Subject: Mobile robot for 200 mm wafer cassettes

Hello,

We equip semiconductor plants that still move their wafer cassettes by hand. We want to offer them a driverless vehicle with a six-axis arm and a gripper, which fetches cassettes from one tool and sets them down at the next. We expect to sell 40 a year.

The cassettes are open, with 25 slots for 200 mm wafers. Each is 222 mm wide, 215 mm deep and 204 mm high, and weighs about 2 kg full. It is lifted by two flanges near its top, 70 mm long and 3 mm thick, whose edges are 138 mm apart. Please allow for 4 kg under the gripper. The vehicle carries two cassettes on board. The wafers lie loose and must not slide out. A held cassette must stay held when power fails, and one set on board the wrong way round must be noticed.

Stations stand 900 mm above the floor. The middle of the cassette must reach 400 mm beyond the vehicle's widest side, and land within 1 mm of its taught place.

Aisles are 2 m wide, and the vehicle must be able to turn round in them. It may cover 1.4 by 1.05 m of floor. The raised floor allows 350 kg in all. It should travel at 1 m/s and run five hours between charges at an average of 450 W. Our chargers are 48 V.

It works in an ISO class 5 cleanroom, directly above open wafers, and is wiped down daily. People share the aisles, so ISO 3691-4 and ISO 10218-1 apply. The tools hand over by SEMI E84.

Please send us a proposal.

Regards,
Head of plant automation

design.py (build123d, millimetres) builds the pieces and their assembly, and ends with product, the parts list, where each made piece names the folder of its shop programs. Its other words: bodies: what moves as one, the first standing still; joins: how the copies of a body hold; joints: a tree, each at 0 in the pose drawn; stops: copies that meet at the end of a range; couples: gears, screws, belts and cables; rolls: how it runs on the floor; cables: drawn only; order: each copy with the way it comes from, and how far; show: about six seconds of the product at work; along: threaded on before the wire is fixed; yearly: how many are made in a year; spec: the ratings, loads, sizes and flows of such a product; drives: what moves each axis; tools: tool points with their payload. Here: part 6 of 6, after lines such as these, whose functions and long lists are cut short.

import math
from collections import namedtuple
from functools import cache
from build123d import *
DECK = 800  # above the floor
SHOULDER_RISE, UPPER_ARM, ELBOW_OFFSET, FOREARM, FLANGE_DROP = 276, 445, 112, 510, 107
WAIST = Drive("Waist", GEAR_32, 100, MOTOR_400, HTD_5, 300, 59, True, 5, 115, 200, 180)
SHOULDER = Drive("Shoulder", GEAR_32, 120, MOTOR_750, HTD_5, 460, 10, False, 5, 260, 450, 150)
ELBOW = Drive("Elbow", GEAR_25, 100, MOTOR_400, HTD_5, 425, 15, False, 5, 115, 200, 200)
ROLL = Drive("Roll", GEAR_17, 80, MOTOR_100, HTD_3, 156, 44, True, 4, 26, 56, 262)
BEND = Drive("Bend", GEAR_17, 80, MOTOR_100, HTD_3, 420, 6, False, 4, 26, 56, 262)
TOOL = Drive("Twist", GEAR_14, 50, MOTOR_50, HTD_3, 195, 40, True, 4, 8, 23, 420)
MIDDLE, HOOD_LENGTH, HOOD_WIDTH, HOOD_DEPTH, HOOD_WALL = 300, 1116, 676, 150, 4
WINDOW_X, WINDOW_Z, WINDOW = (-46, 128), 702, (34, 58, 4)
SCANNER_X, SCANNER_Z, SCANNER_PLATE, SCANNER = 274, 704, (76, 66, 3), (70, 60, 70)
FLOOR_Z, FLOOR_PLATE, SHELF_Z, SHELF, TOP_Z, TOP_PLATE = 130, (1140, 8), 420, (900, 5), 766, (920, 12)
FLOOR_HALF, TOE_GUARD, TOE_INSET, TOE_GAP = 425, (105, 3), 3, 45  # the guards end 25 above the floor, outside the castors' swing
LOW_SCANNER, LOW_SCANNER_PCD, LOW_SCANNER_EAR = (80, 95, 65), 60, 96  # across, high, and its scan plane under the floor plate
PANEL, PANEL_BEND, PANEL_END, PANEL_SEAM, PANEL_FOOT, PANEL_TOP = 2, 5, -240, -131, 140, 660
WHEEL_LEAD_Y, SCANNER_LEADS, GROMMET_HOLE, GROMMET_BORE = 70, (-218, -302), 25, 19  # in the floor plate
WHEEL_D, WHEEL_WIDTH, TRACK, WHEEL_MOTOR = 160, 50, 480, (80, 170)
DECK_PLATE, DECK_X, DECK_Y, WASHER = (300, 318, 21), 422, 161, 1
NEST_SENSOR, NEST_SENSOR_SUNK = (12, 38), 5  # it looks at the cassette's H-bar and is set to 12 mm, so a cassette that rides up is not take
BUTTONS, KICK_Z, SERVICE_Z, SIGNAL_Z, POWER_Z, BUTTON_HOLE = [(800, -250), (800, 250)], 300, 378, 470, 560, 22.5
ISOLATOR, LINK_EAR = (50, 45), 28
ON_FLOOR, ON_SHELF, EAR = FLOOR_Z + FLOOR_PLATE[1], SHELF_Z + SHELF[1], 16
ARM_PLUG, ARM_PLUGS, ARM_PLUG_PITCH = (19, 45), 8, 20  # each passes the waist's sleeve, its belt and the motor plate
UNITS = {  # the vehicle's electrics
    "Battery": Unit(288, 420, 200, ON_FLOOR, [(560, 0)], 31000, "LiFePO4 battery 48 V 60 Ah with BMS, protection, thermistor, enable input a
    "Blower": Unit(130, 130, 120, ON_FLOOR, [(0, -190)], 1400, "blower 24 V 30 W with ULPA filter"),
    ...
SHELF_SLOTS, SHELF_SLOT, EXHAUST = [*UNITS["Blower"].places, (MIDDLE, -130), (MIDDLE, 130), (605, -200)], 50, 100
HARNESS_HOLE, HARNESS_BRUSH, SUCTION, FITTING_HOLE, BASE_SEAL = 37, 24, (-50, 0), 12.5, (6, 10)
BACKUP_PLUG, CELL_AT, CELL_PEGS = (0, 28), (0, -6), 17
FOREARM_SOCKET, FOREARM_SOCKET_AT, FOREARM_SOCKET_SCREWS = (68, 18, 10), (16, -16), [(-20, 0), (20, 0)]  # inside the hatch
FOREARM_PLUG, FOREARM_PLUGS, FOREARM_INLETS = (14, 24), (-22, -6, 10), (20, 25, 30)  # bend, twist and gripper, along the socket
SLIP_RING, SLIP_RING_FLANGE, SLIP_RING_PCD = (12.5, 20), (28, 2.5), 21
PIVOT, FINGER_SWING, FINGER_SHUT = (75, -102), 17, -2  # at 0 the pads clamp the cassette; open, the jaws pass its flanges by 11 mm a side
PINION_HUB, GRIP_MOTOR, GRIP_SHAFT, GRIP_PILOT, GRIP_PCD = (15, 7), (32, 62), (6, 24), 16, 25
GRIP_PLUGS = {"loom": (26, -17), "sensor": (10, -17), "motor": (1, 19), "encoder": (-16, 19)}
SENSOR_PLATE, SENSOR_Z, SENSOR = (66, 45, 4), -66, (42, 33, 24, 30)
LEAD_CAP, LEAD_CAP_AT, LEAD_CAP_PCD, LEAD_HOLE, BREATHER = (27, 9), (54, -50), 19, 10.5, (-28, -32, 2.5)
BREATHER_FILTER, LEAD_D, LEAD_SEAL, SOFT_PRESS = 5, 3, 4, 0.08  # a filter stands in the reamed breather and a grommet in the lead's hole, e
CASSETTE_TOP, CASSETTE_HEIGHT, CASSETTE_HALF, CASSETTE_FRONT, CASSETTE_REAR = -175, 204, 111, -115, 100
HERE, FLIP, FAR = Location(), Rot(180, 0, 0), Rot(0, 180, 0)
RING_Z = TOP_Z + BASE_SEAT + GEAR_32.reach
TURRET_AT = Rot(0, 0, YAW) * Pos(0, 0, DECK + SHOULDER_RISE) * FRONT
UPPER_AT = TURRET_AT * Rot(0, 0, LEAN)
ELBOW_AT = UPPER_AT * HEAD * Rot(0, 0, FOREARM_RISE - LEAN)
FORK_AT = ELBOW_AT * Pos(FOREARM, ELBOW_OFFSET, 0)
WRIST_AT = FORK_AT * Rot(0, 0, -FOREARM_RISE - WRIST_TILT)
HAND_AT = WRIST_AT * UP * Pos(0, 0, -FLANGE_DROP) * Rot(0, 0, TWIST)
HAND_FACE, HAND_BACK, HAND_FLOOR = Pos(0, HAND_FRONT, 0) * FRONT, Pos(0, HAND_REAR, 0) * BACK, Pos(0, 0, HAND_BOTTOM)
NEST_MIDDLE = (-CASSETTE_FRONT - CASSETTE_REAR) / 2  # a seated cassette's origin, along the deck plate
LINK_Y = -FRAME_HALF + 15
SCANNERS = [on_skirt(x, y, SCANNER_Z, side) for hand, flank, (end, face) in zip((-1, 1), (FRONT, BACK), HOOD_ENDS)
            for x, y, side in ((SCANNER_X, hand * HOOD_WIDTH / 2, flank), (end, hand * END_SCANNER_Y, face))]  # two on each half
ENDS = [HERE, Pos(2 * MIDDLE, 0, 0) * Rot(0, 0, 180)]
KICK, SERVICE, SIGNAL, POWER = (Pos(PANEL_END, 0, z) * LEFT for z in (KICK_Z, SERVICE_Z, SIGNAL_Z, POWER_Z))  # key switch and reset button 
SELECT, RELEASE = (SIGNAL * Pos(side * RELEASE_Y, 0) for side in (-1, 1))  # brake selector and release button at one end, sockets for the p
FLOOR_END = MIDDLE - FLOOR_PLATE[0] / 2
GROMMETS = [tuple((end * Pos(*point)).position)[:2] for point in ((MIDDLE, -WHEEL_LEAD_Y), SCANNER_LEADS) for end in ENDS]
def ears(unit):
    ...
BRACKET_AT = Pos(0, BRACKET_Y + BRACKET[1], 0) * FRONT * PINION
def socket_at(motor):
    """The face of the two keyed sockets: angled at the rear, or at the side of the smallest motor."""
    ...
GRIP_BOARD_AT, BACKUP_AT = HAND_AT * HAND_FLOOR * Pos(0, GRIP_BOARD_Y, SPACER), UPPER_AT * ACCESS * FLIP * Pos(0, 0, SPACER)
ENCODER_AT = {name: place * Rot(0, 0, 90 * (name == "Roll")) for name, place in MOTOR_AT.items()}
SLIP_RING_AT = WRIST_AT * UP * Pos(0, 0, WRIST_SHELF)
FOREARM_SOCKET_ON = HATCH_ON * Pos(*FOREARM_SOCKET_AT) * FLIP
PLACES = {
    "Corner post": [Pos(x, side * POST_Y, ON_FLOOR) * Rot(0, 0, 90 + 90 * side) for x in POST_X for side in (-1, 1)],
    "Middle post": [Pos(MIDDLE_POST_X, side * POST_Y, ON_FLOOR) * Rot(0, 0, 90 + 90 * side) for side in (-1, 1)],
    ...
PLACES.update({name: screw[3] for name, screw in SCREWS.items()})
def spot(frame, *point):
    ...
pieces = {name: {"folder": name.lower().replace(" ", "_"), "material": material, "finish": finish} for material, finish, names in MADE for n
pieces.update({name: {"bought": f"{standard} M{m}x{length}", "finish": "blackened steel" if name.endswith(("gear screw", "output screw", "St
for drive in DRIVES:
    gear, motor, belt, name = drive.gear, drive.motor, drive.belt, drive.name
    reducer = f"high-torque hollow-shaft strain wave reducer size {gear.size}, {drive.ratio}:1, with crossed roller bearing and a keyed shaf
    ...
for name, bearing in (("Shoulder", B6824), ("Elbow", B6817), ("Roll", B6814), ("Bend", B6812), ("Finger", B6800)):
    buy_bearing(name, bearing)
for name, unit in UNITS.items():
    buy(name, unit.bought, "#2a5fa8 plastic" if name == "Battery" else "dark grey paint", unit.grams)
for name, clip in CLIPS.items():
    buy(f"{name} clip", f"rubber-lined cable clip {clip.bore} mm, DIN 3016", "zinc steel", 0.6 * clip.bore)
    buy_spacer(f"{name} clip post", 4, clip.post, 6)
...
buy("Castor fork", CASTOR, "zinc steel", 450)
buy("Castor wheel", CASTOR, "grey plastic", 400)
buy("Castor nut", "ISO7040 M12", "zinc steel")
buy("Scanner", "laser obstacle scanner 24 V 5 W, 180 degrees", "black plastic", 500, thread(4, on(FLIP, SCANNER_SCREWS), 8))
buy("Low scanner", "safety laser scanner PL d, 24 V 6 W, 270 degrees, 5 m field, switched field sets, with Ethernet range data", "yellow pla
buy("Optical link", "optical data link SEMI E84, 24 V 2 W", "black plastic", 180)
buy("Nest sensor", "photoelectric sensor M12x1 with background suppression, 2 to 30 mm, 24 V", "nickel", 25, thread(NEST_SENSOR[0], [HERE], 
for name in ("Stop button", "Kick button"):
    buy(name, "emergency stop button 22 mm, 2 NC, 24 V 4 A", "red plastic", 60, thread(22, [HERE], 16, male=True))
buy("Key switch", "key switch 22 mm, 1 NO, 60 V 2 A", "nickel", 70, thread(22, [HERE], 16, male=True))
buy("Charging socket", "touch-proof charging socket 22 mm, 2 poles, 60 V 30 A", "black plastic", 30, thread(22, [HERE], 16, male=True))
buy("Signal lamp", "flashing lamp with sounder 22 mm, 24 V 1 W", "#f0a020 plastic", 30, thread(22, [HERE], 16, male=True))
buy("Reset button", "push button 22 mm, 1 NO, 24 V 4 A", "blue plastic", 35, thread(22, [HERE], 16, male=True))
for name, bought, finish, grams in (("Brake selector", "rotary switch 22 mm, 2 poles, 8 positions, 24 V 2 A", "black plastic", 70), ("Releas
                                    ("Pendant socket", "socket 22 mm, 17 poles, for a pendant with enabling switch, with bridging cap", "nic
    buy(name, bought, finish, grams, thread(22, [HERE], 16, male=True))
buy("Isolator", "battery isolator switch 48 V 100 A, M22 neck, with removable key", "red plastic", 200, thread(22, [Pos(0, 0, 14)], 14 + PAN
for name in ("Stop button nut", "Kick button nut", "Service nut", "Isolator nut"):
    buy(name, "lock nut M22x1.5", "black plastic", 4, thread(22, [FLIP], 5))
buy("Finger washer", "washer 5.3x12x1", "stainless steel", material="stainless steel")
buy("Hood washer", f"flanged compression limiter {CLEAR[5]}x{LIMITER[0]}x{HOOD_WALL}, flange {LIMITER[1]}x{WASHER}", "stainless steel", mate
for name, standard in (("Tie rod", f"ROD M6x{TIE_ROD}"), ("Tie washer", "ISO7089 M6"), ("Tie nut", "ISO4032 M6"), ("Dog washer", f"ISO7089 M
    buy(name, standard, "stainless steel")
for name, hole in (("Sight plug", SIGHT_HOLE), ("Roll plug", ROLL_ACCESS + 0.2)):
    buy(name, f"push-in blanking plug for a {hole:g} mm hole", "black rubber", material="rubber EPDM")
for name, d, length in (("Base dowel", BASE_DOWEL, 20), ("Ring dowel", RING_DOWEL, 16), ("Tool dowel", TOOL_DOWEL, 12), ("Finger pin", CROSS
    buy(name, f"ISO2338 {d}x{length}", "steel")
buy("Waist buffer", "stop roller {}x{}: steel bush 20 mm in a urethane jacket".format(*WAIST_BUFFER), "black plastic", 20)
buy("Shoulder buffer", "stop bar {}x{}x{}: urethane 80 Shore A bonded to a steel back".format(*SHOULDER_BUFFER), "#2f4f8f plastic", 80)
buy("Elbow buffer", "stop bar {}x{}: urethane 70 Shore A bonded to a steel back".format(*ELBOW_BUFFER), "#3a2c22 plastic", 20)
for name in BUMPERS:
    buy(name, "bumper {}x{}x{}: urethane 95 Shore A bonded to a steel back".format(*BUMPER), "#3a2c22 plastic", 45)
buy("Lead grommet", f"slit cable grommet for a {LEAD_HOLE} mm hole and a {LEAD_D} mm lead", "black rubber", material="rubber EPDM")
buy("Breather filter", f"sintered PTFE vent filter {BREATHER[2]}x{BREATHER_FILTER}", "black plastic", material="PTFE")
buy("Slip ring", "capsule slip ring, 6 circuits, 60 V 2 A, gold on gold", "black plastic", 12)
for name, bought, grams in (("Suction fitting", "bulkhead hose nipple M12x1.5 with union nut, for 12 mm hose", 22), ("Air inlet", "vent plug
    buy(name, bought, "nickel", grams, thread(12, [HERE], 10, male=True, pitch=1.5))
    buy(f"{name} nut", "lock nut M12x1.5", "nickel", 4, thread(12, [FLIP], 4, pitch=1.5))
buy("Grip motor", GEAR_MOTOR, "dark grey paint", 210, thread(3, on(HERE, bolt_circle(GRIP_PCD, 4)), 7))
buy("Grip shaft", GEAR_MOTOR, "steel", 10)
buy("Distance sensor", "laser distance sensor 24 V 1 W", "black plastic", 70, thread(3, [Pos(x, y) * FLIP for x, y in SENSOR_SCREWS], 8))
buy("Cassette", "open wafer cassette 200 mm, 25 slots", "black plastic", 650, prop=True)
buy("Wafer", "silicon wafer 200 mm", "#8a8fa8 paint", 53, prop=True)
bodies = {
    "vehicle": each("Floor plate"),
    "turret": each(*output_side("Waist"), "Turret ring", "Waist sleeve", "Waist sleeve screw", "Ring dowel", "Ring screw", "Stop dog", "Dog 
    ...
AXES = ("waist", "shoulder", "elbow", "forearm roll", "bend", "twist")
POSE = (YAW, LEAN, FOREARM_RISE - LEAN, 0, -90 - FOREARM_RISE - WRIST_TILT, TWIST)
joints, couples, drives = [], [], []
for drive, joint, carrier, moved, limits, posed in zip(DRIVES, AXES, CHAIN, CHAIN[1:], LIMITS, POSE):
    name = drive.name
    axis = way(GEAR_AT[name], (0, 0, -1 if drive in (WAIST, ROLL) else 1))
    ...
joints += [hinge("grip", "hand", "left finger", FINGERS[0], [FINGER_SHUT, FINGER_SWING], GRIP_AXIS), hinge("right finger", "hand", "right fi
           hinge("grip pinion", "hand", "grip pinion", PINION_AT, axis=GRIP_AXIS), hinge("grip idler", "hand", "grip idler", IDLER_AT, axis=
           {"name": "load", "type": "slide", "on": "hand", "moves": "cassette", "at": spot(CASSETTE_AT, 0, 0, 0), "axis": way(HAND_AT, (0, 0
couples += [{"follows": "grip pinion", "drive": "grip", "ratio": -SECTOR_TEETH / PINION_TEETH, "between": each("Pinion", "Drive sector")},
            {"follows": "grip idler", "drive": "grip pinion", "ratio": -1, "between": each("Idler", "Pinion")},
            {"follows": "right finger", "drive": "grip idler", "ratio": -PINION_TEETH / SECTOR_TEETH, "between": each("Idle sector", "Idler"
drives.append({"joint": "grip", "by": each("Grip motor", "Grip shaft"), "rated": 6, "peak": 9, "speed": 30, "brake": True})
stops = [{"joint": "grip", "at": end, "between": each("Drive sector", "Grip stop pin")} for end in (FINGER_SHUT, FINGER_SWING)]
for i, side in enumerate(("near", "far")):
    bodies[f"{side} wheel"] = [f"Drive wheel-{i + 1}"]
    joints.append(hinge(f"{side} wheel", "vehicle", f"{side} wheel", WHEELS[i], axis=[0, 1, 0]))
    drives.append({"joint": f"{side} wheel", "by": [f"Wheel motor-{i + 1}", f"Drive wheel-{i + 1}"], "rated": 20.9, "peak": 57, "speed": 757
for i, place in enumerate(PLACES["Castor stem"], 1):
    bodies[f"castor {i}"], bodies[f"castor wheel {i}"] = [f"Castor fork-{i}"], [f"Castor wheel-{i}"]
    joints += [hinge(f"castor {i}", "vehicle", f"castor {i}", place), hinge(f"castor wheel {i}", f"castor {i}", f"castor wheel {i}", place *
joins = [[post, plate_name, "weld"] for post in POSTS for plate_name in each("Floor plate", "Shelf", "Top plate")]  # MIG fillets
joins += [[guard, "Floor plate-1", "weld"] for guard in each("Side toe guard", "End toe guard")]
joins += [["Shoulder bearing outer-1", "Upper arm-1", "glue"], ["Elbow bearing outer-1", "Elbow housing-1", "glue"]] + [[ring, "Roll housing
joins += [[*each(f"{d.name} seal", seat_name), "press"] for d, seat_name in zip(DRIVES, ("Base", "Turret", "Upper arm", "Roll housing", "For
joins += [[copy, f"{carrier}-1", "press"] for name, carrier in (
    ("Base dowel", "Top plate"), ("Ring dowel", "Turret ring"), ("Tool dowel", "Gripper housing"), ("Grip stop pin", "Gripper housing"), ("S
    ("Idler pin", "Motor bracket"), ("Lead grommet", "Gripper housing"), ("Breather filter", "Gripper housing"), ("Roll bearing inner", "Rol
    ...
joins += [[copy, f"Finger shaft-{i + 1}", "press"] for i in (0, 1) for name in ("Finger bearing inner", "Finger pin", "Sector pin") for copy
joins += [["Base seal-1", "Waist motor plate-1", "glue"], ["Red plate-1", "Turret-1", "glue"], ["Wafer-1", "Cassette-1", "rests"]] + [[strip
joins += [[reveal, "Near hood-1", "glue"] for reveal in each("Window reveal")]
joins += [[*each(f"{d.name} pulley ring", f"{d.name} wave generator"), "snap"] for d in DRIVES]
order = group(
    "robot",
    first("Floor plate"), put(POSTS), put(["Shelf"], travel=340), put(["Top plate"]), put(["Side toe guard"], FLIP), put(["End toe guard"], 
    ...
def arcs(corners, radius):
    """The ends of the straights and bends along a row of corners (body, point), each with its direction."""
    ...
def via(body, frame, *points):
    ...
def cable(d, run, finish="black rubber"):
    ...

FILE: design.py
def terminal(name, along=0, copy=0, across=0):
    unit = UNITS[name]
    return unit.places[copy][0] + along, unit.places[copy][1] + across, unit.z + unit.height


def lead(d, start, level, *rest, finish="black rubber"):
    """In the vehicle: up from a terminal to a level, and along it; points without a height lie on that level."""
    return cable(d, arcs(via("vehicle", HERE, start, *((*p, level)[:3] for p in (start[:2], *rest))), BEND_RADIUS * d), finish)


def link(d, start, end, level, *between, finish="black rubber"):
    return lead(d, start, level, *between, end[:2], end, finish=finish)


BEND_RADIUS = 3.1  # in diameters
RED, GREY, ORANGE, YELLOW = "red rubber", "grey rubber", "#d9731f rubber", "yellow rubber"
PLUG_TOPS = [(plug * Pos(0, 0, ARM_PLUG[1])).position for plug in PLACES["Arm plug"]]
LOOM = [  # it crosses each joint on its axis, where it only twists
    (27, via("vehicle", HERE, (0, 0, 680), (0, 0, 720)) + via("turret", TURRET_AT, (0, -196, 0), (0, -196, -52), (0, -112, -122), (0, 0, -122), (0, 0, -90))),
    (26, via("upper arm", UPPER_AT, (0, 0, -15), (0, 0, 25), (22, 100, 0), (20, 200, -25))),
    (24, via("upper arm", UPPER_AT, (20, 268, -40), (20, 358, -112), (0, UPPER_ARM, -112), (0, UPPER_ARM, -80))),
    (22, via("elbow housing", ELBOW_AT, (0, 0, -15), (0, 0, 15), (0, 55, 0))),
    (20, via("elbow housing", ELBOW_AT, (0, ELBOW_OFFSET, 0))),
    (20, via("elbow housing", ELBOW_AT, (135, ELBOW_OFFSET, 0)) + via("fork", FORK_AT, (-275, 0, 0))),
    (20, via("fork", FORK_AT, (-240, 0, 0), (-195, 0, -75), (0, 0, -75), (0, 0, -52)) + via("wrist", WRIST_AT, (0, 0, -20))),
]
HATCH_STAGE = 4


def loom(stages, lane, start=0):
    """A cable's lane through these stages of the loom."""
    corners = [(radius, corner) for radius, stage in LOOM[:stages] for corner in stage]
    run, offset, heading = [], Vector(*lane, 0), Vector(0, 0, 1)
    for i in range(1, len(corners) - 1):
        for body, point, turned_to in arcs([corner for _, corner in corners[i - 1:i + 2]], corners[i][0])[1:-1]:
            if heading.get_angle(turned_to) > 0.01:
                offset = offset.rotate(Axis((0, 0, 0), heading.cross(turned_to)), heading.get_angle(turned_to))
            heading = turned_to
            run += [(body, point + offset, heading)] * (i >= sum(len(stage) for _, stage in LOOM[:start]))
    return [*run, (corners[-1][1][0], corners[-1][1][1] + offset, heading)]


def branched(d, trunk, branch, finish):
    body, point, heading = trunk[-1]
    return cable(d, trunk + arcs([(body, point), *branch(point, heading)], BEND_RADIUS * d)[1:], finish)


def arm_cable(d, plug, stages, lane, branch, finish=ORANGE):
    """From its plug on the shelf through the first stages of the loom."""
    trunk = loom(stages, lane) if stages else [("vehicle", Vector(*lane, z), Vector(0, 0, 1)) for z in (720, 730)]
    return branched(d, [("vehicle", PLUG_TOPS[plug], Vector(0, 0, 1))] + trunk, branch, finish)


def forearm_cables(d, i, plug, stages, lane, branch, finish=ORANGE):
    """One to the socket behind the hatch, and one from its plug there through the roll sleeve."""
    inlet = via("elbow housing", FOREARM_SOCKET_ON * Pos(FOREARM_INLETS[i], 0), (0, 0, 36), (0, 0, FOREARM_SOCKET[2]))
    top = PLACES["Forearm plug"][i] * Pos(0, 0, FOREARM_PLUG[1])
    onward = [("elbow housing", top.position, top.z_axis.direction), *loom(stages, lane, HATCH_STAGE + 1)]
    return [arm_cable(d, plug, HATCH_STAGE, lane, lambda point, heading: [("elbow housing", point + heading * (46 + 2 * i)), *inlet], finish), branched(d, onward, branch, finish)]


def to_arm_socket(d, start, level, x, side, finish):
    """Down beside the socket, and in through its wall."""
    wall, z = side * UNITS["Arm socket"].width / 2, ON_SHELF + 20
    return lead(d, start, level, (x, 2.2 * wall), (x, 2.2 * wall, z), (x, wall, z), finish=finish)


def to_panel(start, level, y, place, finish, x=MIDDLE):
    """Along the vehicle, and down behind an end panel to a device in it."""
    behind = tuple((place * Pos(0, 0, -64)).position)
    return lead(4, start, level, (x, y), (behind[0], y), behind, tuple((place * Pos(0, 0, -34)).position), finish=finish)


def to_low_scanner(start, level, end, beside, finish):
    corner, hole = (end * Pos(FLOOR_END, -FLOOR_HALF)).position, (end * Pos(*SCANNER_LEADS) * Pos(beside, -beside)).position
    wall, z = corner + (hole - corner).normalized() * LOW_SCANNER[0] / 2, FLOOR_Z - 22
    return lead(5, start, level, tuple((end * Pos(SCANNER_LEADS[0] + 30, -120)).position)[:2], (hole.X, hole.Y), (hole.X, hole.Y, z), (wall.X, wall.Y, z), finish=finish)


def to_wheel(d, along, level, i, x):
    slot, y, z = SHELF_SLOTS[1 + i][1], GROMMETS[i][1], WHEEL_D / 2 + math.sqrt((WHEEL_MOTOR[0] / 2) ** 2 - (x - MIDDLE) ** 2)
    return lead(d, terminal("Wheel amplifier", along, i), level, (x, slot), (x, slot, 330), (x, y, 220), (x, y, z), finish=ORANGE)


def earth(name, along, level):
    return link(4, terminal(name, along), (*ears(UNITS[name])[1], ON_SHELF + 7), level, finish="green rubber")


def to_socket(drive, body, straight, *between, ahead=0):
    socket = via(body, ENCODER_AT[drive.name] * socket_at(drive.motor), (0, 0, straight), (0, 0, 0))
    return lambda point, heading: [(body, point + heading * ahead), *between, *socket]


def board_plug(name):
    return via("hand", GRIP_BOARD_AT, (*GRIP_PLUGS[name], 9))


WAIST_SOCKET = ENCODER_AT["Waist"] * socket_at(WAIST.motor)
ISOLATOR_X = (ENDS[1] * POWER * Pos(0, 0, -PANEL - ISOLATOR[1])).position.X
# 48 V, 80 A: battery, main fuse, isolator, both contactors in series, then the arm supply and the fuse block; 16 mm2, red out and black back. The key switch enables the battery, and the charging socket feeds its own fused port.
# The precharge relay bridges the second contactor until the drives' capacitors are full (2.4 A at most).
# From the fuse block, on two cores: each wheel amplifier (30 A, 4 mm2) and, ahead of the contactors, the control supply (15 A, 2.5 mm2).
# 300 V, 8 A, floating: arm supply, insulation monitor with its fuses, and the six servo amplifiers, looped from one to the next with their earth; 1.5 mm2. What the arm gives back in braking returns to the battery.
# 24 V, 15 A: control supply to the safety controller, the computer, the release supply, and the wheel and servo amplifiers for their logic and the brakes; a second loop takes it along the servo amplifiers with the bus and the safe inputs.
# The computer passes 24 V on to the blower, the lamps, the sensors and the gripper board's logic (2 A). The grip motor and its brake take theirs from a safe output of the safety controller (1.2 A).
# All that the arm needs passes eight plugs on the shelf, one to each bundle; bend, twist and gripper have a second one behind the elbow's hatch. The loom is of loose fine-stranded ETFE cores in an open braid, which slide on each other as a joint twists them.
# Each arm motor has its bundle: three phases and earth (shoulder 13 A peak on 1 mm2, waist and elbow 8 A on 0.5 mm2, wrist 3 A on 0.25 mm2, 0.9 across), a brake pair, and under a screen the encoder's supply, data and battery pairs (0.08 mm2).
# The backup board's lead has the eighth plug, and the connector bar bridges it to the six battery pairs, so the turn counts last with the vehicle off. With its plug pulled, an encoder's capacitor keeps the count for an hour.
# The gripper's six cores (logic 24 V, safe 24 V, two returns, RS-485) cross the twist joint by the slip ring. Its board drives the grip motor and its brake, and reads the absolute encoder and the distance sensor.
# Each wheel motor has a power cable (10 A, 27 A peak: 4 x 2.5 mm2 and a brake pair) and an encoder cable from its wheel amplifier.
# The two low scanners guard all round, 65 above the floor; the four in the hood watch for what overhangs. They go to the safety controller on two channels, as do the safety encoders' speeds and positions.
# With the arm safely folded over the deck the fields follow the wheels' speed (ISO 3691-4). Before it unfolds the wheels must stand, and the fields switch to 3.4 m round the waist, of the 4.7 that they can reach:
# 1.45 m of arm, and 1.6 m/s x (0.3 s of ramp + 0.1 s of response) + 1.17 + 0.1 m after ISO 13855. At a station its taught outline is left out of the field.
# A scanner stops every drive on a ramp (safe stop 1), then closes the brakes and takes the torque off, with the contactors shut. A stop button or the insulation monitor starts the same ramp;
# both contactors and the gripper's safe 24 V drop on a delayed output, once all stands or after 1.5 s at the latest, and stay off until reset. Only a loss of supply closes a brake on a moving axis.
# Brake release, 24 V 3 A from a battery of its own or from the supply socket, so that it works with the vehicle off, flat or stopped (ISO 10218-1): release button, selector, brake relays, and on to the arm's connector and the wheels' brake pairs.
# The selector has off, the six axes, and both wheels; out of off its second pole opens the stop circuit. Only while the button is held does that relay take the brake from its amplifier and lift it.
# An amplifier without torque shorts its motor, so a freed link sinks slowly, and is moved by hand. The jaws come off by two screws each. The pendant's enabling switch, in its socket, lets the arm move at 250 mm/s within the fields.
# The computer steers by the low scanners' range data and docks by the floor camera; it also has the safety controller's state, the drives' bus, optical links, nest sensors, lamps and blower.
# A nest's own sensor says that it is free. Before a grip and after a release the gripper's laser measures the cassette's top, and so finds one that rides up on the blocks.
cables = [
    lead(6, tuple(PLUG_TOPS[7]), 570, (150, 0), (150, 0, WAIST_SOCKET.position.Z), tuple(WAIST_SOCKET.position), finish=ORANGE),
    arm_cable(7, 6, 0, (6, -6), lambda point, _: [("turret", Vector(point.X, point.Y, RING_Z + 33)), *via("turret", ENCODER_AT["Shoulder"] * socket_at(SHOULDER.motor), (0, 0, 46), (0, 0, 0))]),
    arm_cable(6, 1, 2, (-5.5, 6.2), to_socket(ELBOW, "upper arm", 40, ahead=20)),
    arm_cable(5, 5, 4, (0, 5.8), to_socket(ROLL, "elbow housing", 30, ahead=10)),
    *forearm_cables(5, 0, 2, 6, (-2.6, 1.5), to_socket(BEND, "fork", 32, ahead=32)),
    *forearm_cables(5, 1, 4, 7, (2.6, 1.5), to_socket(TOOL, "wrist", 30, ahead=28)),
    *forearm_cables(4, 2, 3, 7, (0, -2.4), lambda point, heading: [("wrist", point + heading * 24), *via("wrist", SLIP_RING_AT, (0, -4, SLIP_RING[1]))], GREY),
    cable(4, arcs(via("hand", SLIP_RING_AT, (0, 0, -6)) + via("hand", HAND_AT, (0, 0, -29), (32, 4, -29)) + board_plug("loom"), 4 * BEND_RADIUS), GREY),
    arm_cable(3, 0, 1, (-6.6, 1.5), lambda point, heading: [("upper arm", point + heading * 75), *via("upper arm", UPPER_AT, (0, 60, -10)), *via("upper arm", BACKUP_AT, (*BACKUP_PLUG, 28), (*BACKUP_PLUG, 12))], GREY),
    *(cable(3, arcs(via("hand", HAND_AT * BRACKET_AT, (x, 3 - GRIP_MOTOR[0] / 2, 8 - GRIP_MOTOR[1])) + board_plug(name), 0)) for name, x in (("motor", 4), ("encoder", -4))),
    cable(LEAD_D, arcs(via("hand", HAND_AT * HAND_FACE, (SENSOR[0] / 2, SENSOR_Z - 9, 12), (50, SENSOR_Z - 7, 4), (*LEAD_CAP_AT, 3.5), (*LEAD_CAP_AT, -35), (16, -72, -53)) + board_plug("sensor"), 3 * BEND_RADIUS)),
    *(to_arm_socket(d, terminal("Servo amplifier", 8, i), 590, 10 * i - 25, 1, ORANGE) for i, d in enumerate((5, 5, 5, 6, 7, 6))),
    *(to_arm_socket(4, terminal(name, -38), 520, x, -1, GREY) for name, x in (("Computer", 25), ("Safety controller", 15))),
    *(lead(8, start, POWER_Z, (ISOLATOR_X - 45, y), (ISOLATOR_X, y), finish=RED) for start, y in ((terminal("Main fuse", 25), -10), (terminal("Contactor", 12), 10))),
    link(8, terminal("Contactor", -15), terminal("Contactor", -15, 1), 530, finish=RED),
    link(8, terminal("Contactor", 15, 1), terminal("Arm supply", 50), 545, finish=RED),
    link(8, terminal("Contactor", 20), terminal("Fuse block", 28), 600, finish=RED),
    link(8, terminal("Contactor", 7, 1, 4), terminal("Fuse block", 16), 530, finish=RED),
    *(link(4, terminal("Contactor", along, 1, 4), terminal("Precharge relay", along / 2), level, finish=RED) for along, level in ((-22, 555), (22, 565))),
    link(8, terminal("Arm supply", 15), terminal("Fuse block", 4), 575),
    link(6, terminal("Fuse block", -8), terminal("Control supply", 35), 510),
    *(link(7, terminal("Fuse block", -18 - 10 * i), terminal("Wheel amplifier", 25, i), 545 - 25 * i) for i in (0, 1)),
    *(lead(d, terminal("Battery", x), SERVICE_Z, tuple((end * SERVICE * Pos(0, 0, -34)).position)) for d, x, end in zip((4, 8), (-90, 90), ENDS)),
    link(6, terminal("Arm supply", -45), terminal("Insulation monitor", 20), 530),
    link(6, terminal("Insulation monitor", -20), terminal("Servo amplifier", -8, 5), 600),
    *(link(6, terminal("Servo amplifier", -8, i + 1), terminal("Servo amplifier", -8, i), 577) for i in range(5)),
    link(5, terminal("Control supply", 5), terminal("Servo amplifier", 0, 5, -5), 650, finish=GREY),
    *(link(5, terminal("Servo amplifier", 0, i + 1, 5), terminal("Servo amplifier", 0, i, 5), 572, finish=GREY) for i in range(5)),
    *(link(5, terminal("Control supply", -30 + 15 * i), terminal(name, 35), 520 + 10 * i, finish=GREY) for i, name in enumerate(("Safety controller", "Computer"))),
    *(link(4, terminal("Control supply", -40), terminal("Wheel amplifier", 17, i), 535, finish=GREY) for i in (0, 1)),
    *(link(4, terminal("Safety controller", 26), terminal("Contactor", 0, i), 570 + 15 * i, finish=GREY) for i in (0, 1)),
    *(link(4, terminal("Safety controller", 30, 0, 4), terminal(name, along), 540, finish=GREY) for name, along in (("Precharge relay", 0), ("Insulation monitor", 8), ("Computer", 44))),
    *(link(4, terminal(name, -30), terminal("Servo amplifier", 0, 5 - i), 585 + 25 * i, finish=GREY) for i, name in enumerate(("Safety controller", "Computer"))),
    *(link(4, terminal(name, 18), terminal("Wheel amplifier", along, i), level, finish=GREY) for name, along, level in (("Safety controller", 10, 515), ("Computer", -5, 505)) for i in (0, 1)),
    *(to_wheel(d, along, level, i, MIDDLE + x) for d, along, level, x in ((11, -27, 500, -3.5), (6, -15, 485, 5.5)) for i in (0, 1)),
    *(lead(5, terminal("Safety controller", 10 - 6 * i), SCANNER_Z, *[(150, -120), (-150, -120)] * (i == 2), tuple((place * Pos(0, 0, -50)).position), tuple((place * Pos(0, 0, SCANNER_PLATE[2])).position), finish=YELLOW) for i, place in enumerate(SCANNERS)),
    *(to_low_scanner(terminal(name, along, 0, 4), level, end, beside, finish) for name, along, level, beside, finish in (("Safety controller", -18, 620, 2, YELLOW), ("Computer", 12, 630, -2, GREY)) for end in ENDS),

    *(link(4, terminal("Safety controller", -14), (*point, DECK - 34), 670, finish=YELLOW) for point in BUTTONS),
    *(to_panel(terminal("Safety controller", -22), 565, -110, end * KICK, YELLOW) for end in ENDS),
    to_panel(terminal("Safety controller", -26, 0, 4), 580, -100, POWER, YELLOW),
    *(to_panel(terminal("Computer", 26), 550, -90, end * SIGNAL, GREY) for end in ENDS),
    link(5, terminal("Control supply", -22, 0, -4), terminal("Release supply", 30), 640, (400, -60), finish=GREY),
    to_panel(terminal("Release supply", 18), 600, -70, ENDS[1] * RELEASE, GREY),
    lead(4, terminal("Release supply", -30), 540, *(tuple((RELEASE * Pos(0, 0, z)).position) for z in (-64, -34)), finish=GREY),
    cable(4, arcs(via("vehicle", RELEASE, (0, 5, -34), (0, 5, -52)) + via("vehicle", SELECT, (0, 5, -52), (0, 5, -34)), 4 * BEND_RADIUS), GREY),
    to_panel(terminal("Brake relays", -22), 530, -105, SELECT, GREY, x=20),
    to_panel(terminal("Safety controller", -32, 0, -4), 595, -80, SELECT, YELLOW),
    *(to_panel(terminal(name, along, 0, -4), level, -50, ENDS[1] * SELECT, finish, x=420) for name, along, level, finish in (("Safety controller", 20, 612, YELLOW), ("Computer", 38, 618, GREY))),
    to_arm_socket(8, terminal("Brake relays", -8), 530, 62, -1, GREY),
    link(8, terminal("Brake relays", 4), terminal("Servo amplifier", 6, 5, -5), 625, finish=GREY),
    *(link(5, terminal("Brake relays", 16 + 8 * i), terminal("Wheel amplifier", 3, i), 555, (150, -130), (340, -100), finish=GREY) for i in (0, 1)),
    *(link(4, terminal("Computer", 5), tuple((sensor * Pos(0, 0, -NEST_SENSOR[1])).position), 690, finish=GREY) for sensor in PLACES["Nest sensor"]),
    *(lead(4, terminal("Computer", -8), WINDOW_Z + 20, (x, -200), (x, LINK_Y + 14), finish=GREY) for x in WINDOW_X),
    *(lead(4, terminal("Computer", -18 - 6 * i), 520, slot, (*slot, 360), (*end[:2], 300), end, finish=GREY)
      for i, (slot, end) in enumerate((((14, SHELF_SLOTS[0][1]), terminal("Blower", 45)), ((MIDDLE - 14, SHELF_SLOTS[1][1]), terminal("Floor camera"))))),
    earth("Control supply", 20, 490), earth("Insulation monitor", -6, 515),  # they bond 0 V, and the earth of the amplifiers and the arm, to the frame
    cable(12, arcs(via("vehicle", HERE, (*SUCTION, TOP_Z - WAIST.plate - 20), (*SUCTION, 680), (*SHELF_SLOTS[0], 520), terminal("Blower")), 12 * BEND_RADIUS), "white plastic"),  # suction hose
]
cables += [cable(8, arcs(via("vehicle", HERE, terminal("Battery", x), (terminal("Battery", x)[0], 0, 378), (slot, -200, 378), (slot, -200, 545), (*end[:2], 545), end), 8 * BEND_RADIUS), finish)
           for x, slot, end, finish in ((45, 611, terminal("Main fuse", -2), RED), (-45, 599, terminal("Arm supply", 30), "black rubber"))]


def over(x, y, z, heading):
    """The joint values that hold the cassette level, with its foot at this point."""
    r, rise, fore = math.hypot(x, y), z + CASSETTE_HEIGHT - CASSETTE_TOP + FLANGE_DROP - DECK - SHOULDER_RISE, math.hypot(FOREARM, ELBOW_OFFSET)
    span, yaw, slope = math.hypot(r, rise), math.degrees(math.atan2(y, x)), math.degrees(math.atan2(rise, r))
    lean = slope + math.degrees(math.acos((UPPER_ARM**2 + span**2 - fore**2) / (2 * UPPER_ARM * span))) - 90
    forearm = slope - math.degrees(math.acos((fore**2 + span**2 - UPPER_ARM**2) / (2 * fore * span)) + math.atan2(ELBOW_OFFSET, FOREARM))
    angles = (yaw, lean, forearm - lean, 0, -90 - forearm, heading - yaw)
    return {joint: round(angle - posed, 2) for joint, angle, posed in zip(AXES, angles, POSE)}


def over_nest(lift):
    return over(DECK_X + NEST_MIDDLE, -DECK_Y, DECK + WASHER + DECK_PLATE[2] + 0.1 + lift, -90)


# Shown in quick motion: with a cassette the safety controller keeps the arm slower.
show = [
    {"move": {"roll": 300}, "seconds": 0.8},
    {"move": over_nest(230), "seconds": 1.1},
    {"move": over_nest(30), "seconds": 0.5},
    {"move": over_nest(0), "seconds": 0.3},
    {"move": {"grip": FINGER_SWING}, "seconds": 0.6},
    {"move": {"grip": 0}, "seconds": 0.6},
    {"move": over_nest(30), "seconds": 0.3},
    {"move": over_nest(260), "seconds": 0.5},
    {"move": over(0, -560, 1130, -90) | {"forearm roll": -15}, "seconds": 1},  # tilted back, so that no wafer slides out
    {"move": over(-350, -700, 900, 0), "seconds": 1.1},
]

product = {
    "name": "Wafer cassette transport robot",
    "yearly": 40,
    "pieces": pieces,
    "bodies": bodies,
    "joins": joins,
    "joints": joints,
    "stops": stops,
    "couples": couples,
    "drives": drives,
    "tools": [{"on": "Gripper housing-1", "at": spot(HAND_AT, 0, 0, CASSETTE_TOP), "payload_kg": 4}],  # 7 kg at the flange, less about 3 kg of gripper
    "rolls": {"along": [1, 0, 0], "wheels": [["near wheel", "Drive wheel-1"], ["far wheel", "Drive wheel-2"]] + [[f"castor wheel {i}", f"Castor wheel-{i}"] for i in range(1, 5)]},
    "order": order,
    "cables": cables,
    "show": show,
    "spec": {"grams": 270000, "volts": 48, "watts": 450, "run_hours": 5},  # the mass is an estimate: 55 kg of arm and gripper on 215 kg of vehicle
}
